Firms that guard offices, hospitals and shopping centres hire out patrol robots by the month. They need an indoor security patrol robot with a telescoping camera mast. It drives through lobbies among people, raises its cameras over a crowd, answers visitors on a touch screen and carries a first-aid case. The hire firm's own technicians look after it on site. They must be able to change the battery with the robot standing on its wheels, and to wheel away a dead robot alone. An emergency stop must still the wheels and mast while the computers keep running. A power cut must let neither the robot roll nor the head sink.

About 100 are built a year. It is a middle-priced product: cost matters, but a failed patrol costs more. The maker is a small machine builder with ordinary metal and plastics workshops and assembly, and can buy in castings, mouldings, extrusions, printed parts, forming, finishing and electronics.

| Need | Target or limit |
|---|---|
| Height, mast up / down | 2,000 mm / at most 1,700 mm |
| Turning on the spot | in a 900 mm corridor |
| Mass | at most 80 kg |
| Load | 5 kg; case 220 × 160 × 270 mm |
| Speed on the level | at least 0.9 m/s |
| Floor | 1:12 ramps, 6 mm square sills |
| Stability, mast up | stands on 10°, any direction |
| Stair edge ahead | stops short of it from full speed |
| Patrol per charge | 5 h |
| Raising the mast | at most 30 s |
| Lens play, mast up | at most 3 mm each way |
| Force on a hand under the head | at most 140 N (ISO/TS 15066) |
| Pushing a dead robot, level | at most 100 N |
| Display to be fitted | 336 × 200 × 20 mm, VESA 75, M4 |
| Existing dock | contacts 73 and 123 mm above the floor, 28 V, 8 A |

---

**1. What the floor and the crowd ask**

I plan for 70 kg, or 75 kg with the load. On a 1:12 ramp gravity pulls with 75 × 9.81 / 12 = 61 N. With about 20 N of rolling drag, each 165 mm wheel needs 81 × 0.0825 / 2 = 3.3 N m. Holding still takes 2.5 N m a wheel. The mast must lift a head and tube of about 3.8 kg, 37 N.

**2. Wheels in the middle, so that it turns in a corridor**

The farthest point from the axle is the screen's lower corner, 294 mm forward and 196 mm aside. With the axle under the middle, the robot sweeps less than 710 mm. Driven wheels 160 mm further back would need fewer castors, but would sweep 990 mm and fail the 900 mm corridor.

Two 6.5 inch hub motors, rated 5 N m, drive it directly at 1 m/s. Each has a spring-applied 5 N m brake, twice what the ramp asks. A lever behind each magnetic side strip releases the brake without power.

**3. Unsprung castors, sprung tyres**

Six rigid wheels would leave the tyres hanging on an uneven floor. So four unsprung 63 mm swivel castors keep the lidar level, and each hub motor rides in a milled slider on two 12 mm rods, with 10 mm of travel each way. Two springs of 1.55 N/mm, squeezed 30 mm, press each slider down with 93 N. With 40.6 N of wheel and slider, the two tyres carry 267 N and grip with 187 N at a friction of 0.7. An 8 mm anti-roll bar ties the sliders together.

A castor climbing 6 mm needs 0.73 of its load as push. With the load aboard, the front pair carries about 250 N, so it asks 183 N, or 7.5 N m a wheel for a moment. Drag comes on top, so from a standstill this exceeds the grip.

**4. Keeping a tall body upright**

Full braking pushes with 2 × 5 / 0.0825 = 121 N. At an estimated centre of mass 462 mm up, that is 56 N m. The castors carry 420 N, and their contacts lie 165 mm ahead when trailing. The rear pair lifts at 420 × 0.165 − 687 × 0.009 = 63 N m. Beyond that a nylon roller at each end meets the floor, from 5 mm clearance in front and 3 mm behind.

**5. One tube on a screw**

A fixed 2 m mast breaks the lowered limit. A belt lift would need a brake to hold the head. A Tr12 × 3 screw has a lead angle of 5.2° and holds by friction while that stays above 0.09. Greased bronze on steel can come down to about 0.1, so whether a shaken head sinks in a power cut is to be tested; if it does, the motor needs a brake.

- **Stroke:** 485 mm, in one stage. The guide is 694 mm long, and the lowered head sinks into a dish in the column.
- **Drive:** 0.18 N m at 35 % efficiency gives 2π × 0.18 × 0.35 / 0.003 = 132 N. At 400 rpm that takes 7.5 W from a 30 W gearmotor.
- **Screw:** on its 8.5 mm core, with 500 mm standing free, it buckles at about 530 N.
- **Guiding:** the 60 × 3 mm aluminium tube runs in an acetal bush. Its carriage runs on eight acetal gliders in an extruded square guide. Stops keep the carriage 130 mm under the top plate, so 214 mm remain between the gliders and the top of the bush's bore.
- **Hands:** the carriage only rests on the nut. A hand under the head bears its weight and can lift it by 40 mm. A switch sees the nut drop away and blocks downward drive. If that fails, the current limit allows 78 N, and 78 + 37 = 115 N at 35 % efficiency. With a thread friction of 0.1 that becomes 46 %, and 103 + 37 = 140 N, so the downward limit must be set lower.

**6. A column built round the case and the computers**

Four 20 × 40 mm slotted uprights stand on a 5 mm aluminium deck and carry three shelves. The lowest holds lift and navigation computer, the next video computer, router and amplifier, and the top one the case. The compartment is about 248 × 185 × 318 mm clear. The display sits in a frame leaning 15°, on two brackets at its VESA holes.

**7. Power, stopping and seeing**

The pack is 25.6 V × 30 Ah = 768 Wh, against 130 × 5 = 650 Wh. It lies on the floor plate between the rear castors. Two brass strips stand 1 mm proud of the rear cover at the dock's heights. Each screw clamps strip and brass sleeve metal to metal, and one screw of each strip takes the lead's terminal too.

The stop button opens two relays in series, which cut wheels and mast only. Two laser sensors under the screen look at the floor 900 mm ahead of the axle, some 735 mm ahead of the front castors. Four cliff sensors guard turning and reversing. The lidar looks out through a slot under the deck.

**8. Leads that follow the mast**

The head's single lead carries power and data. It hangs in a loop behind the guide, enters through the guide's 20 mm rear slot, and rises inside the tube. An aluminium guard keeps it off the turning screw. A coupler under the neck lets the head come off.

**9. Making 100 a year**

| Family | Process | What it asks of the shape |
|---|---|---|
| Drum covers, column shell, door | 3 mm ABS, laser-cut, rolled hot | bends in one direction only |
| Collar, dish, head bowl and cap, dome | 2.5 mm ABS or 2 mm PC, thermoformed | walls that lean off the tool |
| Floor, castor, mid, deck and top plates | laser-cut steel or aluminium | flat, with small holes drilled or tapped after |
| Shelves, cage, brackets | laser-cut and bent | open channels and angles |
| Sliders, carriage, roller forks | milled aluminium | few set-ups |
| Posts, bushes, bump stops | turned | round |
| Holders, ducts, hinge blocks | PA12, printed from powder | no tools, so details are free |
| Guide | own extrusion | one section, with screw ports in it |

Injection moulds for half-metre covers would be spread over too few robots. Motors, castors, battery, sensors, computers and screw are bought.

**10. Order of assembly**

1. Rods, cage and bulkhead on the floor plate; then wheels, anti-roll bar and springs.
2. Front roller, castors, power board, battery, rear roller, mid plate with lidar.
3. Deck with its uprights; then collar and base top over them.
4. Lift, set on four pins; shelves; top plate.
5. Spine and screen, shell, door, column top.
6. Head; then the drum covers and side strips.

For service, the battery slides out backward once the rear cover and the rear roller's block are off. The robot stays on all its wheels: without the 83 N pack, the rear castors still carry about 120 N. Six screws open the panel to the computers. Changing an exhaust fan means lifting off the column top, held by four screws.

**11. Check against the brief**

| Target | Verdict |
|---|---|
| Height | met: 2,002 mm up, 1,517 mm down |
| Turning | met: under 710 mm |
| Mass | to be tested: 70 kg estimated, to which the wider base adds |
| Load and case | case met; 5 kg on the shelf to be tested |
| Speed | met by motor rating: 1.0 m/s |
| Ramp | to be tested: torque is enough, 3.3 of 5 N m, but the rollers touch at the ramp's foot |
| Sill | missed from a standstill: 183 N of push plus about 20 N of drag exceeds the 187 N of grip; with a run-up to be tested, as both rollers, 5 and 3 mm up, strike the sill too. The castors must grow to 100 mm, which stand taller and need the wider base to swivel: 0.54 × 250 + 20 = 155 N, but 0.54 × 302 + 20 = 183 N should that base bring the robot to 80 kg, when the springs must press harder. Both rollers must clear sill and ramp foot; how well they then catch a tipping body has to be worked out |
| 10° slope | to be tested: it tips at about 15°, estimated. But loaded it pulls downhill with 736 × sin 10° = 128 N, against 121 N from the brakes, and only rolling drag makes up the rest. They must grow to over 5.3 N m each, or 6 N m at 80 kg, and the wider base must bear full braking with them |
| Stair edge | to be tested: 121 N stops 75 kg in 0.31 m, plus 0.10 m for delay, within 0.73 m |
| Patrol | to be tested: 5.9 h at an estimated 130 W, but 5 h allows 154 W, and rated loads of 80 W for the computers, 29 W for router and head, 12 W for the display and 26 W for holding the brakes off make 147 W before traction, lidar, fans and the base's lights. The average must be worked out, and the pack must grow if it exceeds 154 W |
| Raising | met: 485 / 20 = 24 s |
| Lens play | to be tested: about 2 mm at nominal sizes, from 0.25 mm in the bush and 0.2 mm at the gliders |
| Hand force | to be tested: 115 N at 35 % screw efficiency, but 140 N at 46 %, so less current must be allowed downward |
| Dead robot | to be tested: about 20 N estimated |
| Display and dock | sizes and heights met; 8 A through the contacts to be tested |
| Price | not costed; the safety scanner and the extrusion dies, for the guide and the shell's cove strips, are the items to watch |

Weak spots, of which I accept only the second:

- With the mast up, about 45 N at head height tips the robot in its worst direction, so the navigation computer raises the mast only when the robot stands, and drives on only with the mast down. A passer-by can push that hard, so wheels and castors must move out on a wider base, which can grow by 90 mm all round before it sweeps more than the screen. Even then it bears at most 45 + 687 × 0.09 / 1.9 = 78 N, so the push that it must stand, and the width and mass for it, are still to be settled; the tyres would drop up to 11 mm at a ramp's foot, and need more than their 10 mm of travel.
- On slopes over 2° it must slow to 0.6 m/s to keep its stopping distance.
- The rubber bumper is a contact switch for creeping speed and absorbs little. A safety-rated scanner must replace the lidar, look out below 200 mm instead of at 238 mm, so that it also sees somebody lying on the floor, and itself halt the wheels for anyone nearer than the stopping distance, at least 0.52 m, since it may run at full speed down 2°; it is dearer and bigger.

**12. Not yet fit to stand in a crowd**

The model that follows still has the narrow base, small castors, low rollers and plain lidar. All four hold up its release: the first and last could hurt someone, the others leave it stuck at a sill. The wheels' brakes, whether the mast needs one too, its downward current limit and the battery's size must also be settled before release.

design.py (build123d, millimetres) builds the pieces and their assembly, and ends with product, the parts list, where each made piece names the folder of its shop programs. Its other words: bodies: what moves as one, the first standing still; joins: how the copies of a body hold; joints: a tree, each at 0 in the pose drawn; after: joints that move first; holds_by: the pair that keeps a setting, or hand, or load; loose: taken away before the rest moves; stops: copies that meet at the end of a range; couples: gears, screws, belts and cables; rolls: how it runs on the floor; springs: their two ends; cables: drawn only; order: each copy with the way it comes from, and how far; show: about six seconds of the product at work; along: threaded on before the wire is fixed; carries: the load of its use; yearly: how many are made in a year; spec: the ratings, loads, sizes and flows of such a product; drives: what moves each axis; tools: tool points with their payload; unit: two parts of one bought reducer or screw. Part 1 of 6:

FILE: design.py
"""Indoor security patrol robot with a telescoping camera mast. X is forward, Y left, Z up; the mast is raised."""

import math
from functools import cache

from build123d import *


# ---- Skin of the base. Covers are drawn about the robot's axis, with heights from the floor.
WALL, FORMED_WALL, SEAM, BOND = 3, 2.5, 0.4, 0.1  # sheet covers, thermoformed covers, gap between covers, glue line
BASE_R, DRUM_Z, BUMPER_H, BUMPER_OUT = 253, 26, 18, 7
SLOT_Z, DECK_Z, SLOT_END = 227, 250, 127  # the lidar looks out to SLOT_END degrees each way
RING_R, RING_Z, RING_H, BASE_TOP_Z = 236, 307, 13, 332
STRIP_W, STRIP_Z = 24, (56, 213)  # dark side strips
SONAR_PANEL, SONAR_Z, SONAR_AT = (2.7, 60), (130, 182), (15, 47)  # degrees, heights
SLIT_L, SLIT_W, SLIT_LEAN, SLIT_ROW = 10, 4.5, 35, 10.3  # slanted slits of all grilles
VENT_FROM, VENT_STEP, VENT_COLUMNS, VENT_Z, GRILLE_ROWS = 102, 3.2, 11, 143, 6
PORT_AT, PORT_Z, PORT_W = 217.5, 175, 42
CONTACT_L, CONTACT_H, CONTACT_Z, CONTACT_STUD, DOCK_EYE = 100, 12, (73, 123), 35, 12
CONTACT_T, CONTACT_BACK, CONTACT_SLEEVE, CONTACT_FLANGE, TERMINAL_T, WAVE_T = 3, 2, (6, 5.6), (10, 1.5), 0.8, 0.5  # each screw clamps strip, brass sleeve and terminal, with no plastic between them
STRIP_MIDDLE, STRIP_T, STRIP_MAGNET_Z = sum(STRIP_Z) / 2, 2, 71  # the covers' screws lie behind the strips
COVER_SEAT_Y, COVER_FOOT, LUG_Z, LUG_H, LUG_T, RAIL_H = 242, (8, 222), (58, -42), 14, 3.5, 168
COVER_BRACKET_W, RELEASE_WINDOW = 44, (22, 68)  # behind each strip a finger reaches the brake's release lever
COLLAR_SEAM_Z, COLLAR_SEAM_R, COLLAR_SEAM_END, COLLAR_SEAM_W, COLLAR_SAW_D = 273, 240.6, 46, 1, 50  # the fine line round the collar's rear
FILLER_BOSS_AT, FILLER_BOSS_R = 14, 236
BASE_OPENING = (-142, 82, 158)  # rear, front, half width

# ---- Chassis
FLOOR_Z, FLOOR_T, MID_T, DECK_T, PLATE_R = 34, 6, 3, 5, 249.5
MID_Z, DECK_TOP = SLOT_Z - MID_T, DECK_Z + DECK_T
WHEEL_D, WHEEL_W, TRACK, AXLE_D, AXLE_FLAT = 165, 45, 390, 16, 6.5
AXLE_Z = WHEEL_D / 2
SLIDER, SLIDER_UNDER, SLIDER_Y, SET_SCREW_Y = (110, 40, 50), 23.5, 148, 11
ROD_D, ROD_X, BUSH_D, BUSH_FLANGE, WHEEL_TRAVEL = 12, 38, 16, 3, 10
SLIDER_TOP = AXLE_Z - SLIDER_UNDER + SLIDER[2]
ROD_SPIGOT, BRAKE = 10, (70, 20.3, 34)  # the brake: across, and its two faces from the wheel's middle
RELEASE_R, RELEASE_CAM, RELEASE_L, RELEASE_W, RELEASE_SWING = 33.5, 8, 36, 8, 90  # its lever stands upright on its rim, and is pulled out level to free the wheel
SPRING_WIRE, SPRING_D, SPRING_COILS, SPRING_FREE = 2, 20, 18, 142  # 1.55 N/mm, 47 N as fitted: the tyres carry two fifths of the weight, also on a sill, and grip with 187 N
SPRING_L = MID_Z - SLIDER_TOP - BUSH_FLANGE
BAR_D, BAR_BEND, BAR_X, BAR_ARM_Y, BAR_END, BAR_DROP = 8, 16, 90, 92, (20, 142), 15  # the anti-roll bar ties the sliders together, so that the tyres steady the body sideways
FORK_Y, FORK_FOOT, FORK_BOLT_X = 62, 6, (-20, 17)
FRONT_CASTOR, REAR_CASTOR, CASTOR_H, CASTOR_D, CASTOR_TRAIL, CASTOR_BOLT, CASTOR_PLATE_T = (182, 80), (-164, 113), 88, 63, 17, 23, 5  # as far out as they can swivel
CASTOR_TOP, CASTOR_WAY = CASTOR_H + CASTOR_PLATE_T, CASTOR_D + 2 * CASTOR_TRAIL + 6
ROLLER_D, ROLLER_W, ROLLER_X, ROLLER_GAP, ROLLER_PIN = 40, 16, 228, (5, 3), (6, 32)  # anti-tip rollers, off the floor in front and behind: the castors lift at over 60 N m, and the rollers then hold 120
ROLLER_STEM, ROLLER_EARS, ROLLER_CHEEK, ROLLER_BOLT_Y, ROLLER_FORK_L = 33, (64, 19), 7, 25, 16  # their forks: across the stem, ears across and high, metal under the pin
POST_D, SPACER_L, CASTOR_SPACER_L = 16, 38, CASTOR_H - FLOOR_Z
BATTERY, BATTERY_X, BATTERY_PLAY, BATTERY_SOCKET = (240, 124, 170), -85, 0.5, (16, 36, 132)  # socket: stands out, across, its top above the pack's foot
CAGE_X, CAGE_W, CAGE_LIP, CAGE_T, PAD_T, PAD_FREE, CAGE_BOLT = -15, 90, 36, 2, 3, 4, (30, 81)
BULKHEAD, BULKHEAD_FOOT, BULKHEAD_BOLT, BATTERY_STOP_L = (156, 175), 24, (15, 25), 30  # the wall before the battery, across and high, and the block behind it
CLIFF_FRONT, CLIFF_REAR, CLIFF_Z = (104, 212), (-222, 86), 26  # beside the tyres' track, and behind the rear castors
DRIVER, DRIVER_Z = (97, 150, 31), 158
LIDAR_X, LIDAR_W, LIDAR_Z, LIDAR_BOLT = 172, 50, 191, 43
FAN_W, FAN_T, FAN_DROP, FAN_BOLT, FAN_FOOT = 60, 15, 45, 25, (-17, 20)
BASE_FAN_AT, BASE_FAN_R, DECK_VENT_D = -117, 215, 40
TRUNK_X, TRUNK_D, SOCKET_PITCH, PLUG_ROOM, UNIT_EAR = 95, 44, 18, 52, 14
BUMPER_LEAD_AT, BUMPER_LEAD_Z, STRIP_LEAD_Z = -55, 39, 314
PCB_T, STANDOFF_H = 1.6, 8
POWER_BOARD, POWER_BOARD_X, MAST_BOARD, MAST_BOARD_AT, BOARD_MARGIN = (126, 180), 145, (60, 90), (-125, -60), 5

# ---- Skin of the column
REAR_X, REAR_R, REAR_ARC, SIDE_R, ROLL_FLAT = 232, 218, 64, 183, 4
COLUMN_Z, REAR_TOP_Z, SLOPE, TOP_T, TOP_EDGE_R, TOP_LIP, TOP_SKIN = BASE_TOP_Z + 1, 1193, 10, 9, 8, 3, 6
MAST_X, SPINE_R, SPINE_T, SPINE_CREASE, SPINE_END, SPINE_TOP_Z, CROWN_Z = 105, 127, 2, 39, 54, 1302, 1345
SURROUND_RISE, SURROUND_CORNER, SURROUND_LEG, SURROUND_Z = 35, 28, 82, 1130  # its legs run on as strips, from a joint behind the screen
DOOR_S, DOOR_Z, DOOR_CORNER, DOOR_GAP, PULL = 231, (840, 1161), 30, 1.5, (104, 18, 20)  # PULL: across, high, lean of its ends; S: along the shell from the middle of its rear
PANEL_S, PANEL_Z, PANEL_CORNER, PANEL_SCREW_IN, PANEL_GAP = 221, (423, 812), 18, 11, 0.8
LOCK_Z, POCKET, POCKET_CORNER, POCKET_FLOOR_X, CAM_X, CAM_L, CAM_T = 1119, (104, 54), 18, -210, -190, 54, 4
REAR_EYE_Z, REAR_EYE, REAR_EYE_X, REAR_EYE_SCREW = 368, (120, 50), -244, (73, 24.5)
GRILLE_S, GRILLE_STEP, GRILLE_COLUMNS, GRILLE_Z = 394, 16, 4, 1155
TOP_SINK = 8.96  # for ISO 10642 M4
STOP_X, STOP_HOLE = 114, 22.3  # the stop button, along the sloping top from its rear edge; IEC 60947-5-1
WING_SCREW_AT, FORMER_T, FORMER_SCREW_Z, FORMER_Z = 46, 20, 13, (BASE_TOP_Z, 734, 1098)
DEPTH_CAMERA, DEPTH_CAMERA_Z, DEPTH_WINDOW, UPPER_WINDOW = (25, 90, 25), (1179, 1245), (84, 18), (88, 28)
CAMERA_SOCKET, CAMERA_PLUG = (1.5 - DEPTH_CAMERA[1] / 2, 0, -15), (12.5, 7)  # USB-C in one end face, and the room for its plug's body
CAMERA_PITCH, CAMERA_TILT, CAMERA_RISE = 45, 40, 13.5  # two M3 holes, 3 deep at most (RealSense D435); the upper camera looks down through its window
STAIR_AT, STAIR_TILT, STAIR_SPLAY, STAIR_SLOT, STAIR_SENSOR, STAIR_NOSE = (232, 150), 37, 9, (24, 18), (18, 50), 12  # each beam meets the floor 900 ahead and 255 aside
DUCT_DEPTH, DUCT_WALL, FAN_PLAY, DUCT_BOSS, DUCT_WASHER = 13, 2.2, 0.3, 8, (15, 1.2)
SPEAKER_D, SPEAKER_SUNK, SPEAKER_PITCH = 50, 3, 72
INTERCOM_Z, INTERCOM_SCREW, INTERCOM_MIC_Z = 830, (61, 878), 804
PERFORATION_Z, PERFORATION_D, PERFORATION_PITCH, PERFORATION_COUNT = 465, 3, 9, (12, 17)
SCREEN_W, SCREEN_H, SCREEN_Z, SCREEN_CORNER, SCREEN_SPLIT_X, SCREEN_X, SCREEN_LEAN = 392, 239, 1018.5, 16, 178, 248, 15
FRAME_T, FRAME_EDGE_R, FRAME_RIM, FRAME_RECESS, LIT, FRAME_NOTCH = 15, 5, 10, 4, (310, 174), (146, 16)
DISPLAY, DISPLAY_SUNK, DISPLAY_EAR, VESA = (336, 200, 20), 8, (175, 70), 75  # VESA 75, M4
HINGE_S, HINGE_DEPTH, HINGE_Z, HINGE_H, NECK_R, NECK_T, NECK_SWEEP, DOOR_SWING = -256, 9, (882, 1062), 8, 38, 11, 110, 90
HINGE_PIN, HINGE_EAR, HINGE_FOOT, HINGE_SCREW_Z, RIB_S, RIB_DEPTH, RIB_SCREW_S, RIB_SCREW_DEPTH = 5, 11, 6, 24, 215, 20, (-207, -179), 14.5
SHELL_PIN_S, SHELL_SCREW_S, SHELL_BOSS_DEPTH, SHELL_BOSS_H = (138, 380), 312, 19, 14  # the shell drops over four pins, and hangs on two screws under the column's top
SHELL_PIN, SHELL_PIN_COLLAR = (6, 18), (11, 3)
BEARER_X, BEARER_W, BEARER_ARCH, BEARER_SCREW_X, TOP_SCREW_X, INSERT = (-98, 32), 12, (-75, 6, 10), (-81, 13), (-91, 24), (5, 8)  # the top is screwed to two bearers, and lifts off over the crown
FILLET_BLOCK_Z = (400, 760, 1130, 1190)  # behind the joints of shell and surround
COVE_R, COVE_EDGE = 30, 0.6  # the hollow blend over these joints is a strip with blunt edges; the smaller blends of top and wings are seams
CLEAT_X, CLEAT_H, LAP_W = (72, 104), 190, 30

# ---- Frame of the column and the lift
UPRIGHT, UPRIGHT_X, UPRIGHT_Y, SLOT_PITCH = (40, 20), (50, -115), 140, 20  # 20 x 40 profile, slot 6
TOP_PLATE_Z, TOP_PLATE_T = 1190, 5
TOP_PLATE_TOP = TOP_PLATE_Z + TOP_PLATE_T
SHELF_T, SHELF_FLANGE, SHELF_SCREW_DROP, SHELF_REAR, SHELF_FRONT, SHELF_Z = 3, 30, 20, -160, 64, (496, 660, 838)
SHELF_Y = UPRIGHT_Y - UPRIGHT[1] / 2
REST_PIN, REST_Z = (5, 24), SHELF_Z[0] - SHELF_FLANGE  # the lift lands on four pins
BIN_BACK_X, BIN_SCREW_Z, LINER_SCREW = 10, (880, 1140), (-145, 100)
GUIDE_W, GUIDE_WALL, GUIDE_PORT, GUIDE_CORNER, GUIDE_SLOT, GUIDE_TAP = 92, 4, 37, 32, 20, 28
GUIDE_FRONT = MAST_X + GUIDE_W / 2
STROKE, LEAD, GEAR_RATIO = 485, 3, 7.5  # Tr12 x 3
MAST_D, MAST_WALL, MAST_TOP_Z, MAST_WINDOW = 60, 3, 1780, (16, 60, 65)  # window: width, height, middle above the carriage
CARRIAGE_Z, CARRIAGE_W, CARRIAGE_H, CARRIAGE_CORNER, SPIGOT_H = 1020, 76, 40, 14, 25
CARRIAGE_TOP = CARRIAGE_Z + CARRIAGE_H
SPIGOT_D = MAST_D - 2 * MAST_WALL - 0.3
GLIDER_AT, GLIDER_D, GLIDER_T, GLIDER_PEG = 18, 12, 3.8, 6  # 0.4 of play takes any guide as it is extruded
NUT_D, NUT_FLANGE, NUT_BOLT_Y, ARM_SCREW_Z, LOOP_X, GLAND_Y = 20, 6, 19, (7, 33), 44, 80
NUT_FLOAT, LIFT_OFF, SHOULDER = 0.5, 40, (6, 50)  # the carriage only rests on the nut: what is under the head bears its weight, 40 N, and a hand can lift it
SENSE_Z, SENSE_GAP, SENSE_L = 20, 1, 32  # a switch in the carriage sees the nut's side, and loses it 5 after the head has met something: the mast then stops and rises
ARM_T, ARM_SEAT = 12, 8  # the cable arm's foot, and what is left under its screws
GUARD_D, GUARD_WALL, GUARD_SEAT, GUARD_L = 22, 2, 20, 500
BLOCK_D, BLOCK_H, BLOCK_BOLT_R, BUFFER_X, BEARING_W, SEAT_D = GUIDE_W - 2 * GUIDE_WALL - 0.4, 24, 28, 27, 7, 21.99  # the block is the guide's pilot
SEAT_R = SEAT_D / 2
BLOCK_TOP = SHELF_Z[0] + BLOCK_H
MOTOR_PLATE_T, MOTOR_BOLT_R = 4, 17.5
MOTOR_Z = SHELF_Z[0] - SHELF_T - SPACER_L - MOTOR_PLATE_T
MAST_BUSH_H, MAST_BUSH_FLANGE, MAST_BUSH_SPIGOT, MAST_BUSH_BOLT, WIPER = 67, 8, 66, (22, 36), (67, 6, 2)  # wiper: across, high, under the mouth
END_SWITCH_Z = (CARRIAGE_Z - STROKE + 4, CARRIAGE_TOP - 4)  # each sees the carriage 4 before its stop
SCREEN_BOLT, CAMERA_BOLT_Z, CROWN_POST_Y, CROWN_RING_T = (117, 38), 1140, 99, 5
UNITS = {  # bought electronics: size, middle, height of the face that it stands on
    "Converter 19 V": ((74, 74, 32), (-50, 68), DECK_TOP), "Converter 12 V": ((74, 74, 32), (-50, -68), DECK_TOP), "Inertial sensor": ((36, 44, 15), (30, 0), DECK_TOP),
    "Navigation computer": ((112, 117, 52), (-35, 50), SHELF_Z[0]), "Video computer": ((110, 110, 58), (-35, 62), SHELF_Z[1]),  # their sockets lie between the uprights
    "Router": ((100, 76, 28), (-35, -80), SHELF_Z[1]), "Amplifier": ((44, 66, 22), (-130, 0), SHELF_Z[1]),
}
DECK_UNITS = [name for name, (*_, z) in UNITS.items() if z == DECK_TOP]

# ---- Head, about the mast's axis, with heights from the floor
HEAD_R, HEAD_RING_Z, HEAD_RING_H, BOWL_Z, CAP_TOP_Z, DOME_Z, DOME_WALL, HEIGHT = 126, 1866, 26, 1795, 1960, 1957, 2, 2002
NECK_SCREW_Z, NECK_SPIGOT_H, NECK_WEB_Z, NECK_BOLT_R, NECK_HOLLOW, CABLE_BORE = 1762, 35, 1830, 17, 44, 22
HEAD_PLATE_Z, HEAD_PLATE_T, CAP_POST_R, CARRIER_LEG_R = 1864, 4, 102, 61
HEAD_PLATE_TOP = HEAD_PLATE_Z + HEAD_PLATE_T
LENS_R, LENS_Z, LENS_RISE = 66, 1973, 25
WASHER_T, HINGE_WASHER_T = 1.6, 1  # M6 and M5, under the screws that bear on plastic
LIGHT_BOARD, LIGHT_BOARD_X, LIGHT_CARRIER_R, LIGHT_BOLT_R, LIGHT_LEAD_AT = (54, 70), -46, 110, 105, 157.5
UNITS["Video encoder"] = ((40, 56, 22), (MAST_X + 40, 0), HEAD_PLATE_TOP)

PITCH = {3: 0.5, 4: 0.7, 5: 0.8, 6: 1, 8: 1.25}
CLEAR = {3: 3.4, 4: 4.5, 5: 5.5, 6: 6.6}
CLINCH_HOLE = {4: 5.4, 5: 6.4, 6: 8.7}  # for self-clinching nuts
PILOT = {2.9: 2.3, 3.5: 2.8}  # for thread-forming screws
UP, DOWN = (Align.CENTER, Align.CENTER, Align.MIN), (Align.CENTER, Align.CENTER, Align.MAX)
CUT, SIDES, MIDDLE = Mode.SUBTRACT, (1, -1), [(0, 0)]


# ---- Patterns and features
def sin(degrees):
    return math.sin(math.radians(degrees))


def cos(degrees):
    return math.cos(math.radians(degrees))


def arc(degrees, r=BASE_R):
    return math.radians(degrees) * r


def polar(r, *angles):
    return [(r * cos(a), r * sin(a)) for a in angles]


def pair(*spots):
    """Each spot, left and right."""
    return [(x, side * y) for x, y in spots for side in SIDES]


def four(x, y):
    return pair((x, y), (-x, y))


def about(middle, spots):
    return [(middle[0] + x, middle[1] + y) for x, y in spots]


def facing(point, way):
    """A place whose z points that way."""
    return Plane(origin=point, z_dir=way).location


def solve(miss, low, high):
    """Where miss changes its sign."""
    for _ in range(40):
        middle = (low + high) / 2
        low, high = (middle, high) if (miss(middle) > 0) == (miss(low) > 0) else (low, middle)
    return low


def outline(points):
    """A face through corners (x, y) or (x, y, radius)."""
    corners, ends, edges = [Vector(*p[:2]) for p in points], [], []
    for k, (here, point) in enumerate(zip(corners, points)):
        if len(point) == 2:
            ends.append((here, here))
            edges.append(None)
            continue
        back, on = (corners[k - 1] - here).normalized(), (corners[(k + 1) % len(corners)] - here).normalized()
        half = back.get_angle(on) / 2
        reach = point[2] * cos(half) / sin(half)
        ends.append((here + back * reach, here + on * reach))
        edges.append(Edge.make_three_point_arc(ends[-1][0], here + (back + on).normalized() * point[2] * (1 / sin(half) - 1), ends[-1][1]))
    chain = [e for k, bend in enumerate(edges) for e in (Edge.make_line(ends[k - 1][1], ends[k][0]), bend) if e]
    face = Face(Wire(chain))
    return face if face.normal_at().Z > 0 else -face


def symmetric(*half):
    """The corners of the left half, and their mirror images."""
    return [*half, *((p[0], -p[1], *p[2:]) for p in reversed(half))]


def prism(face, z0, z1, mode=Mode.ADD, plane=Plane.XY):
    extrude(plane.offset(z0) * face, z1 - z0, dir=plane.z_dir, mode=mode)


def turned(*profile, mode=Mode.ADD):
    revolve(Plane.XZ * outline(profile), Axis.Z, mode=mode)


def block(x, y, z, mode=Mode.ADD):
    with Locations((min(x), min(y), min(z))):
        Box(*(abs(b - a) for a, b in (x, y, z)), align=Align.MIN, mode=mode)


def rounds(spots, d, z0, z1, mode=Mode.ADD):
    with Locations(*[(x, y, z0) for x, y in spots]):
        Cylinder(d / 2, z1 - z0, align=UP, mode=mode)


def holes(spots, d, z0, z1):
    rounds(spots, d, z0, z1, CUT)


def bores(places, d, depth, clear=1):
    """Holes that go in at each place, against its z."""
    with Locations(*[p * Pos(0, 0, clear) for p in places]):
        Cylinder(d / 2, depth + clear, align=DOWN, mode=CUT)


def tapped(places, d, depth):
    """Blind threads, with the core hole three pitches deeper."""
    bores(places, d, depth)
    bores(places, d - PITCH[d], depth + 3 * PITCH[d])


def box_outline(length, width, r):
    return outline([(x, y, r) for x, y in symmetric((length / 2, width / 2), (-length / 2, width / 2))])


class Track:
    """The face of a bent, rolled or formed wall, seen along its bends. The wall lies on its left; s runs along it.
    A step is a length, or (radius, degrees to the left). With both_ways the steps are mirrored about s = 0."""

    def __init__(self, point, heading, steps, both_ways=True):
        self.legs = []
        for way in SIDES[: 1 + both_ways]:
            s, start = 0, (Vector(*point), heading)
            for step in steps:
                length, bend = (arc(abs(step[1]), step[0]), math.copysign(1 / step[0], step[1])) if isinstance(step, tuple) else (step, 0)
                if s or way > 0:
                    self.legs.append((*sorted((s or -length * both_ways, s + way * length)), bend, s, start))
                s, start = s + way * length, self.walk(*start, bend, way * length)
        self.legs.sort(key=lambda leg: leg[0])
        self.start, self.end = self.legs[0][0], self.legs[-1][1]

    @classmethod
    def through(cls, *points):
        """From corners (x, y, radius) between two ends (x, y)."""
        runs = [Vector(*b[:2]) - Vector(*a[:2]) for a, b in zip(points, points[1:])]
        headings = [math.degrees(math.atan2(run.Y, run.X)) for run in runs]
        steps = [runs[0].length]
        for corner, run, before, after in zip(points[1:], runs[1:], headings, headings[1:]):
            turn = (after - before + 180) % 360 - 180
            reach = corner[2] * abs(sin(turn / 2) / cos(turn / 2))
            steps[-1:] = [steps[-1] - reach, (corner[2], turn), run.length - reach]
        return cls(points[0], headings[0], steps, both_ways=False)

    @staticmethod
    def walk(point, heading, bend, length):
        turn = math.degrees(bend * length)
        chord = 2 * sin(turn / 2) / bend if bend else length
        return point + Vector(*polar(chord, heading + turn / 2)[0]), heading + turn

    def pose(self, s):
        _, _, bend, origin, start = next((leg for leg in self.legs if s <= leg[1]), self.legs[-1])
        return self.walk(*start, bend, s - origin)

    def at(self, s, depth=0):
        point, heading = self.pose(s)
        return point + Vector(*polar(depth, heading + 90)[0])

    def seat(self, s, z, depth=0):
        """A place on the wall: x along it, y up, z out of it."""
        heading = self.pose(s)[1]
        return Plane(self.at(s, depth) + Vector(0, 0, z), (cos(heading), sin(heading), 0), (sin(heading), -cos(heading), 0)).location

    def spans(self, s0, s1):
        return [(max(a, s0), min(b, s1), bend) for a, b, bend, *_ in self.legs if min(b, s1) - max(a, s0) > 1e-6]

    def edges(self, s0, s1, depth, move=lambda p: p):
        ends = [([move(self.at(s, depth)) for s in (a, (a + b) / 2, b)], bend) for a, b, bend in self.spans(s0, s1)]
        return [Edge.make_three_point_arc(*p) if bend else Edge.make_line(p[0], p[2]) for p, bend in ends]

    def band(self, s0=None, s1=None, outer=0, inner=WALL):
        """The wall's section between two depths."""
        s0, s1 = (self.start, self.end) if s0 is None else (s0, s1)
        ends = [Edge.make_line(self.at(s, outer), self.at(s, inner)) for s in (s0, s1)]
        return Face(Wire([*self.edges(s0, s1, outer), ends[1], *self.edges(s0, s1, inner)[::-1], ends[0]]))

    def area(self, s0, s1, depth=0, move=lambda p: p):
        """What lies between the wall and its chord."""
        return Face(Wire([*self.edges(s0, s1, depth, move), Edge.make_line(move(self.at(s1, depth)), move(self.at(s0, depth)))]))

    def patch(self, s, z, r=0, outer=-2, inner=WALL + 2):
        """A piece of the wall with square edges and round corners: a panel, or the tool that cuts its opening."""
        solid = Solid.extrude(Pos(0, 0, z[0]) * self.band(*s, outer, inner), (0, 0, z[1] - z[0]))
        corners = [self.at(a, (outer + inner) / 2) + Vector(0, 0, b) for a in s for b in z]
        return solid.fillet(r, [solid.edges().sort_by_distance(c)[0] for c in corners]) if r else solid

    def trim(self, s0, s1, edge, far):
        """Tools that take the wall away from the height edge(s) to far, and leave a square edge as the laser does."""
        def section(s):
            return Wire.make_polygon([self.at(s, depth) + Vector(0, 0, z) for depth, z in ((-1, edge(s)), (WALL + 1, edge(s)), (WALL + 1, far), (-1, far))])
        counts = [(a, b, 4 + round(math.degrees(abs(bend) * (b - a)) / 8) if bend else 1) for a, b, bend in self.spans(s0, s1)]
        return [Solid.make_loft([section(a + (b - a) * k / n) for k in range(n + 1)]) for a, b, n in counts]


def channel(point, heading, half, leg, t, r=None):
    """A U seen from its end: the middle of its back, half of its width and the length of its legs, outside."""
    outer = t + (r or t)
    return Track(point, heading, [half - outer, (outer, 90), leg - outer])


def hat(point, heading, half, height, brim, t):
    """A hat section: the middle of its crown, half of its width and its height outside, and the half width over its brims."""
    return Track(point, heading, [half - 2 * t, (2 * t, 90), height - 4 * t, (t, -90), brim - half - t])


# ---- Lines that several pieces follow
DRUM = Track((BASE_R, 0), 90, [(BASE_R, 179.9)])
DRUM_REAR = Track((-BASE_R, 0), -90, [(BASE_R, 120)])
LIGHT_RING = Track((RING_R, 0), 90, [(RING_R, 179.97)])
HEAD_RING = Track((HEAD_R, 0), 90, [(HEAD_R, 179.95)])
BODY = Track((-REAR_X, 0), -90, [(REAR_R, REAR_ARC), ROLL_FLAT, (SIDE_R, 100)])
CROWN = Track((MAST_X + SPINE_R, 0), 90, [(SPINE_R, 179.95)])
SURROUND = Track((MAST_X - SPINE_R, 0), -90, [(SPINE_R, 170)])
SPINE_BEND, SPINE_LAND = 5, 3
SPINE_X = MAST_X + (SPINE_R - SPINE_BEND) * cos(SPINE_CREASE) + SPINE_LAND * sin(SPINE_CREASE) + SPINE_BEND
SPINE_FLAT = (SPINE_R - SPINE_BEND) * sin(SPINE_CREASE) - SPINE_LAND * cos(SPINE_CREASE)
SPINE = Track((SPINE_X, 0), 90, [SPINE_FLAT, (SPINE_BEND, SPINE_CREASE), SPINE_LAND, (SPINE_R, SPINE_END - SPINE_CREASE - 0.2)])
SHELL_S = solve(lambda s: (BODY.at(s, WALL) - Vector(MAST_X, 0)).length - SPINE_R - BOND, 400, BODY.end)
COVE_S = solve(lambda s: (BODY.at(s, -COVE_R - COVE_EDGE) - Vector(MAST_X, 0)).length - SPINE_R - COVE_R - COVE_EDGE, 400, SHELL_S)
COVE_MIDDLE = BODY.at(COVE_S, -COVE_R - COVE_EDGE)
SCREEN_BAND = Track((0, SCREEN_H / 2), 180, [SCREEN_W / 2 - SCREEN_CORNER, (SCREEN_CORNER, 90), SCREEN_H - 2 * SCREEN_CORNER, (SCREEN_CORNER, 90), SCREEN_W / 2 - SCREEN_CORNER - 0.1])
SCREEN_WING = channel((SCREEN_W / 2, 0), 90, SCREEN_H / 2, 100, WALL, SCREEN_CORNER - WALL)
SHELF = channel((0, 0), 180, SHELF_Y, SHELF_FLANGE, SHELF_T)
BIN = channel((BIN_BACK_X, 0), 90, SHELF_Y, BIN_BACK_X - SHELF_REAR, WALL, 12)
CAGE_Y, CAGE_H = BATTERY[1] / 2 + CAGE_T + 1, BATTERY[2] + PAD_T + CAGE_T
CAGE = Track((CAGE_LIP - CAGE_Y, CAGE_H), 180, [CAGE_LIP - 2 * CAGE_T, (2 * CAGE_T, 90), CAGE_H - 4 * CAGE_T, (CAGE_T, -90), CAGE_BOLT[1] + 9 - CAGE_Y - CAGE_T], both_ways=False)
LIDAR_HAT = hat((0, MID_Z - LIDAR_Z + 2), 180, LIDAR_W / 2 + 5, MID_Z - LIDAR_Z + 2, LIDAR_BOLT + 8, 2)
BULKHEAD_ANGLE = Track((0, BULKHEAD[1]), -90, [BULKHEAD[1] - 2 * CAGE_T, (2 * CAGE_T, 90), BULKHEAD_FOOT - 2 * CAGE_T], both_ways=False)
COVER_ANGLE = Track.through((COVER_SEAT_Y, STRIP_Z[0]), (COVER_SEAT_Y, MID_Z, 6), (COVER_FOOT[1] - 9, MID_Z))
BAR_CORNERS = symmetric(BAR_END, (BAR_END[0], BAR_ARM_Y, BAR_BEND), (BAR_X, BAR_ARM_Y, BAR_BEND))
ROLL_BAR = Track.through(*BAR_CORNERS)
CAMERA_BACK_X = SPINE_X - SPINE_T - 0.5 - DEPTH_CAMERA[0]
LOWER_CAMERA = Plane((CAMERA_BACK_X, 0, DEPTH_CAMERA_Z[0]), (0, 1, 0), (1, 0, 0))  # the cameras' backs
UPPER_CAMERA = Plane((SPINE_X - SPINE_T - 0.5 - DEPTH_CAMERA[2] / 2 * sin(CAMERA_TILT), 0, DEPTH_CAMERA_Z[1] + CAMERA_RISE), (0, 1, 0), (cos(CAMERA_TILT), 0, -sin(CAMERA_TILT))).offset(-DEPTH_CAMERA[0])
CAMERA_STRIP = Track.through((GUIDE_FRONT + 2, CAMERA_BOLT_Z - 10), (GUIDE_FRONT + 2, CAMERA_BOLT_Z + 11, 2), (CAMERA_BACK_X, DEPTH_CAMERA_Z[0] - 16, 4), (CAMERA_BACK_X, DEPTH_CAMERA_Z[0] + 20, 4),
                             (*tuple(UPPER_CAMERA.from_local_coords((0, -22)))[::2], 2), tuple(UPPER_CAMERA.from_local_coords((0, 10)))[::2])
FAN_ANGLE = Track((0, -FAN_DROP - FAN_W / 2), 90, [FAN_DROP + FAN_W / 2 - 4, (4, 90), 22], both_ways=False)
SCREEN_ANGLE = Track((GUIDE_W / 2 + 2, -SCREEN_BOLT[0] - 8), 90, [SCREEN_BOLT[0] + 4, (4, 90), 16], both_ways=False)
COLLAR_CORNERS = [(BASE_R + 0.6, DECK_Z - 8), (BASE_R - 0.5, DECK_Z + 6, 8), (RING_R + 2, DECK_Z + 29, 50), (RING_R, RING_Z - 0.5, 4.5), (RING_R - 10, RING_Z - 0.5, 1.5), (RING_R - 11.6, BASE_TOP_Z + 5)]
COLLAR = Track.through(*COLLAR_CORNERS)
BASE_TOP = Track.through((RING_R + 1.4, RING_Z + RING_H - 28), (RING_R - 0.6, BASE_TOP_Z, 5), (0, BASE_TOP_Z))
DISH = Track.through((38, 1256), (41, 1292, 14), (SPINE_R - WALL - 1.2, 1326, 16), (SPINE_R - WALL + 0.35, CROWN_Z + 8))
BOWL = Track.through((31, BOWL_Z - 9), (39, BOWL_Z + 7, 14), (HEAD_R - 1.5, 1829, 48), (HEAD_R + 0.4, HEAD_RING_Z + 8))
CAP = Track.through((HEAD_R + 0.6, HEAD_RING_Z + HEAD_RING_H - 8), (HEAD_R - 3, 1919, 70), (87, CAP_TOP_Z + 5))
DOME = Track.through((87.5, DOME_Z - 8), (85, HEIGHT - 4, 38), (28, HEIGHT, 250), (0, HEIGHT))
TOP = Plane((-REAR_X, 0, REAR_TOP_Z - TOP_T), (cos(SLOPE), 0, sin(SLOPE)), (-sin(SLOPE), 0, cos(SLOPE)))  # the shell's upper edge
SCREEN = Plane((SCREEN_X, 0, SCREEN_Z), (0, 1, 0), (cos(SCREEN_LEAN), 0, sin(SCREEN_LEAN)))  # the back of the screen's frame
HINGE = Pos(BODY.at(HINGE_S, HINGE_DEPTH)) * Rot(0, 0, BODY.pose(HINGE_S)[1])  # x toward the door, y inward
ON_MAST = (MAST_X, 0)


def top_z(x):
    return TOP.origin.Z + (x + REAR_X) * sin(SLOPE) / cos(SLOPE)


def spine_seat(angle, z, depth=0):
    return CROWN.seat(arc(angle, SPINE_R), z, depth)


def shell_spots(*along):
    return [tuple(BODY.at(side * s, SHELL_BOSS_DEPTH))[:2] for s in along for side in SIDES]


def unit_bolts(*names):
    """A unit on the deck has two ears, which are screwed from above. The others are held from below by four M4 screws, a small one by two."""
    def spots(name, x, y, _):
        return [(side * (x + UNIT_EAR) / 2, 0) for side in SIDES] if name in DECK_UNITS else four(x / 2 - 10, y / 2 - 10) if x > 50 else pair((0, y / 2 - 10))
    return [spot for name in names for spot in about(UNITS[name][1], spots(name, *UNITS[name][0]))]


def board_bolts(size, middle=(0, 0)):
    """One in each corner; a long board has a third pair."""
    x, y = size[0] / 2 - BOARD_MARGIN, size[1] / 2 - BOARD_MARGIN
    return about(middle, four(x, y) + ([(x, 0), (-x, 0)] if size[1] > 100 else []))


def fan_bolts(place):
    return [tuple((place * Pos(x, y)).position)[:2] for x, y in pair(FAN_FOOT)]


# ---- Hole patterns that two or more pieces share
POSTS, PLAIN_POSTS = pair((70, 112), (-72, 148), (-207, 72)), pair((140, 142), (-84, 84))  # the deck stands on the first; the others end at the mid plate
STRUTS = POSTS + PLAIN_POSTS  # at each, one screw draws floor plate, spacer, castor plate and post together
RODS = four(ROD_X, SLIDER_Y)
CASTORS = pair(FRONT_CASTOR, REAR_CASTOR)
CLIFF_SENSORS = pair(CLIFF_FRONT, CLIFF_REAR)
BATTERY_FRONT, BATTERY_REAR = BATTERY_X + BATTERY[0] / 2 + BATTERY_PLAY, BATTERY_X - BATTERY[0] / 2 - BATTERY_PLAY
CAGE_BOLTS = about((CAGE_X, 0), four(*CAGE_BOLT)) + pair((BATTERY_FRONT + BULKHEAD_BOLT[0], BULKHEAD_BOLT[1]))
ROLLERS = [(side * ROLLER_X, 0, gap + ROLLER_D / 2) for side, gap in zip(SIDES, ROLLER_GAP)]
ROLLER_FORKS = [(ROLLER_X, 0), (BATTERY_REAR - BATTERY_STOP_L / 2, 0)]  # the rear one is the battery's stop
ROLLER_BOLTS = pair(*[(x, ROLLER_BOLT_Y) for x, _ in ROLLER_FORKS])
PIN_HOLE = 5.97  # an undersize reamer, for pins of 6 m6
FORK_BOLTS = pair(*[(BAR_X + x, FORK_Y) for x in FORK_BOLT_X])
DECK_VENTS = pair((125, 130), (-35, 185)) + [(-165, 0)]  # the column's air comes in through the lidar's slot and these
FILLERS = [180 + side * (180 - SLOT_END) / 2 for side in SIDES]
FILLER_BOSSES = polar(FILLER_BOSS_R, *[a + side * FILLER_BOSS_AT for a in FILLERS for side in SIDES])
DRIVER_BOLTS = four(30, DRIVER[1] / 2 - 5)
DRIVER_SEAT = Plane((CAGE_T, 0, DRIVER_Z - FLOOR_Z), (0, 0, -1), (1, 0, 0)).location  # on the bulkhead
UPRIGHTS = pair(*[(x, UPRIGHT_Y) for x in UPRIGHT_X])
UPRIGHT_BOLTS = [(x + side * SLOT_PITCH / 2, y) for x, y in UPRIGHTS for side in SIDES]
FORMER_BOLTS = pair((161, 70))
TOP_POSTS = shell_spots(*SHELL_PIN_S) + FORMER_BOLTS
BEARER_BOLTS = pair(*[(x, UPRIGHT_Y) for x in BEARER_SCREW_X])
TOP_SCREWS = pair(*[((x + REAR_X) / cos(SLOPE), UPRIGHT_Y) for x in TOP_SCREW_X])  # on the sloping top
GUIDE_PORTS = four(GUIDE_PORT, GUIDE_PORT)
DIAGONALS, QUARTERS = (45, 135, 225, 315), (0, 90, 180, 270)
NECK_SCREW_AT = (180, 60, -60)
BASE_FAN = Rot(0, 0, BASE_FAN_AT) * Pos(BASE_FAN_R, 0, MID_Z)
FAN_HOLES = [(side * FAN_BOLT, side * FAN_BOLT) for side in SIDES]
CAMERA_HOLES = [(side * CAMERA_PITCH / 2, 0) for side in SIDES]
CAMERA_SCREWS = [back.location * Pos(x, y, -2) * Rot(180, 0, 0) for back in (LOWER_CAMERA, UPPER_CAMERA) for x, y in CAMERA_HOLES]
STAIR_HOLDERS = [Pos(x, y, WALL - SCREEN_H / 2) * Rot(0, 0, side * STAIR_SPLAY) for side, (x, y) in zip(SIDES, pair(STAIR_AT))]
STAIR_AXIS = Pos(0, 0, -WALL / 2) * Rot(0, -STAIR_TILT, 0)
PANEL_SCREWS = [(side * (PANEL_SCREW_IN - PANEL_S), z) for side in SIDES for z in (PANEL_Z[0] + PANEL_SCREW_IN, sum(PANEL_Z) / 2, PANEL_Z[1] - PANEL_SCREW_IN)]
REAR_EYE_SCREWS = about((0, REAR_EYE_Z), four(*REAR_EYE_SCREW))
CONTACT_STUDS = [(side * CONTACT_STUD, z) for z in CONTACT_Z for side in SIDES]
GLIDERS = [Rot(0, 0, a) * facing((CARRIAGE_W / 2, side * GLIDER_AT, CARRIAGE_H / 2), (1, 0, 0)) for a in QUARTERS for side in SIDES]
LENSES = [Rot(0, 0, a) * facing((LENS_R, 0, LENS_Z), (cos(LENS_RISE), 0, sin(LENS_RISE))) for a in QUARTERS]


def radial(r, z, angles):
    return [Rot(0, 0, a) * facing((r, 0, z), (1, 0, 0)) for a in angles]


# ---- Skin of the base
def slits(track, columns, z):
    """Grilles of slanted slits, left and right, which fall toward the rear."""
    with BuildPart(mode=Mode.PRIVATE) as slit:
        with BuildSketch():
            SlotOverall(SLIT_L, SLIT_W)
        extrude(amount=WALL + 1, both=True)
    add([track.seat(side * s, z + row * SLIT_ROW) * Rot(0, 0, side * SLIT_LEAN) * slit.solid() for side in SIDES for s in columns for row in range(GRILLE_ROWS)], mode=CUT)


def side_strip(track, side, gap=0, **depths):
    return track.patch((arc(90 * side) - STRIP_W / 2 - gap, arc(90 * side) + STRIP_W / 2 + gap), (STRIP_Z[0] - gap, STRIP_Z[1] + gap), STRIP_W / 2 - 0.5 + gap, **depths)


def sonar_panel(side, gap=0, **depths):
    return DRUM.patch(sorted((side * (arc(SONAR_PANEL[0]) - gap), side * (arc(SONAR_PANEL[1]) + gap))), (SONAR_Z[0] - gap, SONAR_Z[1] + gap), 5 + gap, **depths)


def contact(z, gap=0, **depths):
    return DRUM_REAR.patch((-CONTACT_L / 2 - gap, CONTACT_L / 2 + gap), (z - CONTACT_H / 2 - gap, z + CONTACT_H / 2 + gap), CONTACT_H / 2 - 0.5 + gap, **depths)


def port(gap=0, **depths):
    s = arc(PORT_AT - 180)
    return DRUM_REAR.patch((s - PORT_W / 2 - gap, s + PORT_W / 2 + gap), (PORT_Z - PORT_W / 2 - gap, PORT_Z + PORT_W / 2 + gap), 12 + gap, **depths)


def shell_of_revolution(track, z, wall=FORMED_WALL):
    """A thermoformed wall, trimmed at two heights."""
    revolve(Plane.XZ * track.band(inner=wall), Axis.Z)
    rounds(MIDDLE, 3 * BASE_R, *z, Mode.INTERSECT)


def make_front_cover():
    with BuildPart() as cover:
        prism(DRUM.band(SEAM / 2 - arc(90), arc(90) - SEAM / 2), DRUM_Z, SLOT_Z)
        add([tool for side in SIDES for tool in (side_strip(DRUM, side, SEAM), sonar_panel(side, SEAM))], mode=CUT)
        bores([DRUM.seat(arc(BUMPER_LEAD_AT), BUMPER_LEAD_Z)], 5, WALL + 1)  # the bumper's lead
    return cover.part


def make_rear_cover():
    with BuildPart() as cover:
        prism(DRUM_REAR.band(SEAM / 2 - arc(90), arc(90) - SEAM / 2), DRUM_Z, SLOT_Z)
        add([*(side_strip(DRUM_REAR, side, SEAM) for side in SIDES), *(contact(z, SEAM) for z in CONTACT_Z), port(SEAM)], mode=CUT)
        bores([DRUM_REAR.seat(side * DOCK_EYE, sum(CONTACT_Z) / 2) for side in SIDES], 4.5, WALL + 1)
        slits(DRUM_REAR, [arc(180 - VENT_FROM - k * VENT_STEP) for k in range(VENT_COLUMNS)], VENT_Z)
    return cover.part


def make_sonar_panel():
    with BuildPart() as panel:
        add(sonar_panel(1, outer=0, inner=WALL))
        bores([DRUM.seat(arc(a), sum(SONAR_Z) / 2) for a in SONAR_AT], 16.5, WALL + 1)  # the white transducers lie flush in these
    return panel.part


def make_sonar_holder():  # bridges the window, and carries the panel and one transducer
    with BuildPart() as holder:
        add(DRUM.patch((-13, 13), (-38, 38), 4, WALL + BOND, WALL + 3))
        with Locations(DRUM.seat(0, 0, WALL + 2)):
            Cylinder(11, 12, align=DOWN)
        bores([DRUM.seat(0, 0)], 16.2, 20)
    return holder.part


def make_side_strip():  # two magnets hold it to the cover bracket; it can't go back on while the brake's lever is out
    magnets = [facing((0, COVER_SEAT_Y, STRIP_MIDDLE + side * STRIP_MAGNET_Z), (0, -1, 0)) for side in SIDES]
    with BuildPart() as strip:
        add(side_strip(DRUM, 1, outer=0, inner=STRIP_T))
        with Locations(*magnets):  # bosses
            Cylinder(4.5, BASE_R - COVER_SEAT_Y - 1, align=DOWN)
        bores(magnets, MAGNET[0] + 0.2, MAGNET[1])
        prism(box_outline(10, 4, 1.5), -WALL, 1, CUT, Plane(DRUM.seat(arc(90), STRIP_Z[0])))  # nail notch
    return strip.part


def make_cover_rail():  # bonded along each end of a cover, its lip against the edge of the strip's window
    edge = arc(90) - STRIP_W / 2 - SEAM + BOND
    with BuildPart() as rail:
        add(DRUM.patch((edge - 30, edge + 3), (-RAIL_H / 2, RAIL_H / 2), 2, WALL + BOND, WALL + 3))
        add(DRUM.patch((edge, edge + 3), (-60, 60), 0, STRIP_T + 0.2, WALL + 1))
        block((0, STRIP_W / 2 + SEAM), (COVER_SEAT_Y, BASE_R), (-RELEASE_WINDOW[1] / 2, RELEASE_WINDOW[1] / 2), CUT)
        block((13, 19), (COVER_SEAT_Y, BASE_R - WALL - 2), (-RAIL_H / 2, RAIL_H / 2))
        for z in LUG_Z:
            block((-7, 19), (COVER_SEAT_Y, COVER_SEAT_Y + LUG_T), (z - LUG_H / 2, z + LUG_H / 2))
        bores([facing((0, COVER_SEAT_Y + LUG_T, z), (0, 1, 0)) for z in LUG_Z], 5, LUG_T)
    return rail.part


def make_cover_bracket():  # hangs from the mid plate, outside the wheel
    with BuildPart() as bracket:
        prism(COVER_ANGLE.band(), -COVER_BRACKET_W / 2, COVER_BRACKET_W / 2, plane=Plane.YZ)
        prism(Pos(0, STRIP_MIDDLE) * box_outline(*RELEASE_WINDOW, 4), -COVER_SEAT_Y, WALL - COVER_SEAT_Y, CUT, Plane.XZ)
        bores([facing((0, COVER_SEAT_Y, STRIP_MIDDLE + side * z), (0, 1, 0)) for z in LUG_Z for side in SIDES], 4, WALL)
        holes(four(*COVER_FOOT), CLEAR[4], MID_Z - WALL, MID_Z)
    return bracket.part


def make_contact_strip():
    with BuildPart() as strip:
        add(contact(0, outer=CONTACT_BACK - CONTACT_T, inner=CONTACT_BACK))
        studs = [DRUM_REAR.seat(side * CONTACT_STUD, 0, CONTACT_BACK - CONTACT_T) for side in SIDES]
        bores(studs, CLEAR[3], 5)
        with Locations(*[p * Pos(0, 0, 0.1) for p in studs]):
            Cone(1.5, 3.46, 1.96, align=DOWN, mode=CUT)
    return strip.part


def make_contact_carrier():
    with BuildPart() as carrier:
        add(DRUM_REAR.patch((-58, 58), (CONTACT_Z[0] - 13, CONTACT_Z[1] + 13), 6, WALL + 0.5, WALL + 3))
        add([DRUM_REAR.patch((side * 44 - 10, side * 44 + 10), (CONTACT_Z[0] + 9, CONTACT_Z[1] - 9), 3, WALL + BOND, WALL + 1) for side in SIDES])  # lands that set the glue line
        add([contact(z, -0.3, outer=CONTACT_BACK, inner=CONTACT_BACK + CONTACT_SLEEVE[1] - 0.2) for z in CONTACT_Z])  # thinner than the sleeves are long
        bores([DRUM_REAR.seat(s, z) for s, z in CONTACT_STUDS], CONTACT_SLEEVE[0] + 0.2, 12)
        with Locations(DRUM_REAR.seat(0, sum(CONTACT_Z) / 2, WALL + 2)):
            Box(44, 20, 3, align=DOWN)  # seat of the docking sensor
        bores([DRUM_REAR.seat(side * DOCK_EYE, sum(CONTACT_Z) / 2) for side in SIDES], 4.5, 12)
    return carrier.part


SLEEVE_L = CONTACT_SLEEVE[1] + CONTACT_FLANGE[1]
SLEEVE_PROFILE = [(CONTACT_SLEEVE[0] / 2 - 0.3, 0), (CONTACT_SLEEVE[0] / 2, 0.3), (CONTACT_SLEEVE[0] / 2, CONTACT_SLEEVE[1]), (CONTACT_FLANGE[0] / 2, CONTACT_SLEEVE[1]), (CONTACT_FLANGE[0] / 2, SLEEVE_L)]


def make_contact_sleeve():  # stands on the strip's back, and carries the current through the carrier
    with BuildPart() as sleeve:
        turned((CLEAR[3] / 2, 0), *SLEEVE_PROFILE, (CLEAR[3] / 2, SLEEVE_L))
    return sleeve.part


PORT = DRUM_REAR.seat(arc(PORT_AT - 180), PORT_Z)
PORT_FLOOR, PORT_HOLES, MAGNETS, MAGNET, MAGNET_DEPTH = 16, [(-9, 0), (9, 0)], pair((0, 13)), (6, 3), 8


def make_port_housing():  # holds the charging socket and the main switch
    with BuildPart() as housing:
        add(port(6, outer=WALL + BOND, inner=WALL + 2.5))
        prism(box_outline(PORT_W, PORT_W, 12), -PORT_FLOOR - 4, -WALL - 2, plane=Plane(PORT))
        prism(box_outline(PORT_W - 6, PORT_W - 6, 9), -PORT_FLOOR, 0, CUT, Plane(PORT))
        for x, y in MAGNETS:
            prism(Pos(x, y * 1.1) * box_outline(9, 11, 4), -PORT_FLOOR, -MAGNET_DEPTH, plane=Plane(PORT))
        bores([PORT * Pos(x, y, -MAGNET_DEPTH) for x, y in MAGNETS], MAGNET[0] + 0.2, MAGNET[1])
        bores([PORT * Pos(x, y) for x, y in PORT_HOLES], 12.3, 30)
    return housing.part


def make_port_flap():  # two pairs of magnets hold it in
    with BuildPart() as flap:
        add(port(outer=0, inner=WALL))
        prism(box_outline(PORT_W - 6.5, PORT_W - 6.5, 9), -MAGNET_DEPTH, -2, plane=Plane(PORT))  # plug
        prism(box_outline(PORT_W - 10, 16, 3), -MAGNET_DEPTH, -4, CUT, Plane(PORT))
        bores([PORT * Pos(x, y, -MAGNET_DEPTH) * Rot(180, 0, 0) for x, y in MAGNETS], MAGNET[0] + 0.2, MAGNET[1])
        prism(Pos(0, -PORT_W / 2) * box_outline(10, 4, 1.5), -WALL - 1, 1, CUT, Plane(PORT))  # nail notch
    return flap.part


def make_slot_filler():
    half, height = arc(180 - SLOT_END) / 2 - SEAM / 2, DECK_Z - SLOT_Z
    with BuildPart() as filler:
        prism(DRUM.band(-half, half), 0.3, height - 0.6)
        for k in (1, 2, 3):
            prism(DRUM.band(-half - 1, half + 1, -1, 1.2), k * height / 4 - 1.1, k * height / 4 + 1.1, CUT)
        for side in SIDES:  # bosses
            prism(DRUM.band(side * arc(FILLER_BOSS_AT) - 1.5, side * arc(FILLER_BOSS_AT) + 1.5, 2, BASE_R - FILLER_BOSS_R), 0.3, height - 0.6)
        rounds(polar(FILLER_BOSS_R, FILLER_BOSS_AT, -FILLER_BOSS_AT), 9, 0.3, height)
        holes(polar(FILLER_BOSS_R, FILLER_BOSS_AT, -FILLER_BOSS_AT), PILOT[3.5], 0, height)
    return filler.part

COLLAR_Z = (DECK_Z, BASE_TOP_Z - FORMED_WALL - BOND)


def make_collar():
    with BuildPart() as collar:
        shell_of_revolution(COLLAR, COLLAR_Z)
        with BuildSketch(Plane.XY.offset(COLLAR_SEAM_Z)):
            SlotArc(Edge.make_three_point_arc(*polar(COLLAR_SEAM_R + COLLAR_SAW_D / 2, 180 - COLLAR_SEAM_END, 180, 180 + COLLAR_SEAM_END)), COLLAR_SAW_D)
        extrude(amount=COLLAR_SEAM_W, mode=CUT)
        bores(radial(RING_R - 10, STRIP_LEAD_Z, [180]), 5, 5)  # the light strip's lead
    return collar.part


def make_base_light_ring():
    with BuildPart() as ring:
        prism(LIGHT_RING.band(), RING_Z, RING_Z + RING_H)
    return ring.part


def make_base_top():
    rear, front, half = BASE_OPENING
    with BuildPart() as top:
        shell_of_revolution(BASE_TOP, (RING_Z + RING_H + BOND, BASE_TOP_Z))
        prism(outline(symmetric((front, half, 12), (rear, half, 12))), RING_Z, BASE_TOP_Z, CUT)
        holes(TOP_POSTS, 7, RING_Z, BASE_TOP_Z)
    return top.part


# ---- Skin of the column
def door_patch(gap=0, **depths):
    return BODY.patch((-DOOR_S - gap, DOOR_S + gap), (DOOR_Z[0] - gap, DOOR_Z[1] + gap), DOOR_CORNER + gap, **depths)


def panel_patch(gap=0, **depths):
    return BODY.patch((-PANEL_S - gap, PANEL_S + gap), (PANEL_Z[0] - gap, PANEL_Z[1] + gap), PANEL_CORNER + gap, **depths)


def rear_patch(size, z, r, gap=0, **depths):
    return BODY.patch((-size[0] / 2 - gap, size[0] / 2 + gap), (z - size[1] / 2 - gap, z + size[1] / 2 + gap), r + gap, **depths)


def rear_plane(z):
    """Seen from the front; its offsets are x."""
    return Plane((0, 0, z), (0, 1, 0), (1, 0, 0))


def make_column_shell():
    with BuildPart() as shell:
        prism(BODY.band(-SHELL_S, SHELL_S), COLUMN_Z, SPINE_TOP_Z)
        add(BODY.trim(-SHELL_S - 2, SHELL_S + 2, lambda s: top_z(BODY.at(s, WALL / 2).X) - 0.3 * abs(sin(BODY.pose(s)[1])) ** 2 - SEAM, CROWN_Z), mode=CUT)
        add([door_patch(DOOR_GAP), panel_patch(PANEL_GAP), rear_patch((REAR_EYE[0] + 3, REAR_EYE[1]), REAR_EYE_Z, REAR_EYE[1] / 2 - 3, SEAM)], mode=CUT)
        bores([BODY.seat(s, z) for s, z in REAR_EYE_SCREWS], CLEAR[3], WALL + 1)
        slits(BODY, [GRILLE_S + k * GRILLE_STEP for k in range(GRILLE_COLUMNS)], GRILLE_Z)
    return shell.part


def make_door():
    with BuildPart() as door:
        add(door_patch(outer=0, inner=WALL))
        add(rear_patch((POCKET[0] + 2.4, POCKET[1]), LOCK_Z, POCKET_CORNER, SEAM), mode=CUT)
        across, high, lean = PULL
        add(BODY.patch((18 - across / 2, across / 2 - 18), (DOOR_Z[0] - 2, DOOR_Z[0] + high)), mode=CUT)
        for side in SIDES:  # the finger pull's slanted ends
            end = outline([(-side * 14, -2), (side * 7, -2), (side * (7 - (high + 2) * sin(lean) / cos(lean)), high, 4), (-side * 14, high)])
            prism(end, -WALL - 3, 2, CUT, Plane(BODY.seat(side * (across / 2 - 6), DOOR_Z[0])))
    return door.part


def make_service_panel():
    with BuildPart() as panel:
        add(panel_patch(outer=0, inner=WALL))
        bores([BODY.seat(s, z) for s, z in PANEL_SCREWS], CLEAR[4], WALL + 1)
    return panel.part


TAB_DEPTH = WALL + 0.15


def make_panel_tab():  # bonded behind the edge of the service opening
    with BuildPart() as tab:
        add(BODY.patch((-24, 24), (-24, 24), 6, TAB_DEPTH, TAB_DEPTH + WALL))
        bores([BODY.seat(0, 0)], CLINCH_HOLE[4], 10)
    return tab.part


def make_lock_pocket():
    plane = rear_plane(LOCK_Z)
    with BuildPart() as pocket:
        prism(box_outline(*POCKET, POCKET_CORNER), -REAR_X - 1, POCKET_FLOOR_X + 3, plane=plane)
        prism(BODY.band(-100, 100, -10, 0), DOOR_Z[0], DOOR_Z[1], CUT)
        add(rear_patch(POCKET, LOCK_Z, POCKET_CORNER, 7, outer=WALL + BOND, inner=WALL + 2))  # bonding flange
        prism(box_outline(POCKET[0] - 5, POCKET[1] - 5, POCKET_CORNER - 2.5), -REAR_X - 1, POCKET_FLOOR_X, CUT, plane)
        with BuildSketch(plane.offset(POCKET_FLOOR_X)):  # the cam lock's standard hole: 19 with flats of 16
            Circle(9.65)
            Rectangle(16.3, 20, mode=Mode.INTERSECT)
        extrude(amount=3, mode=CUT)
    return pocket.part
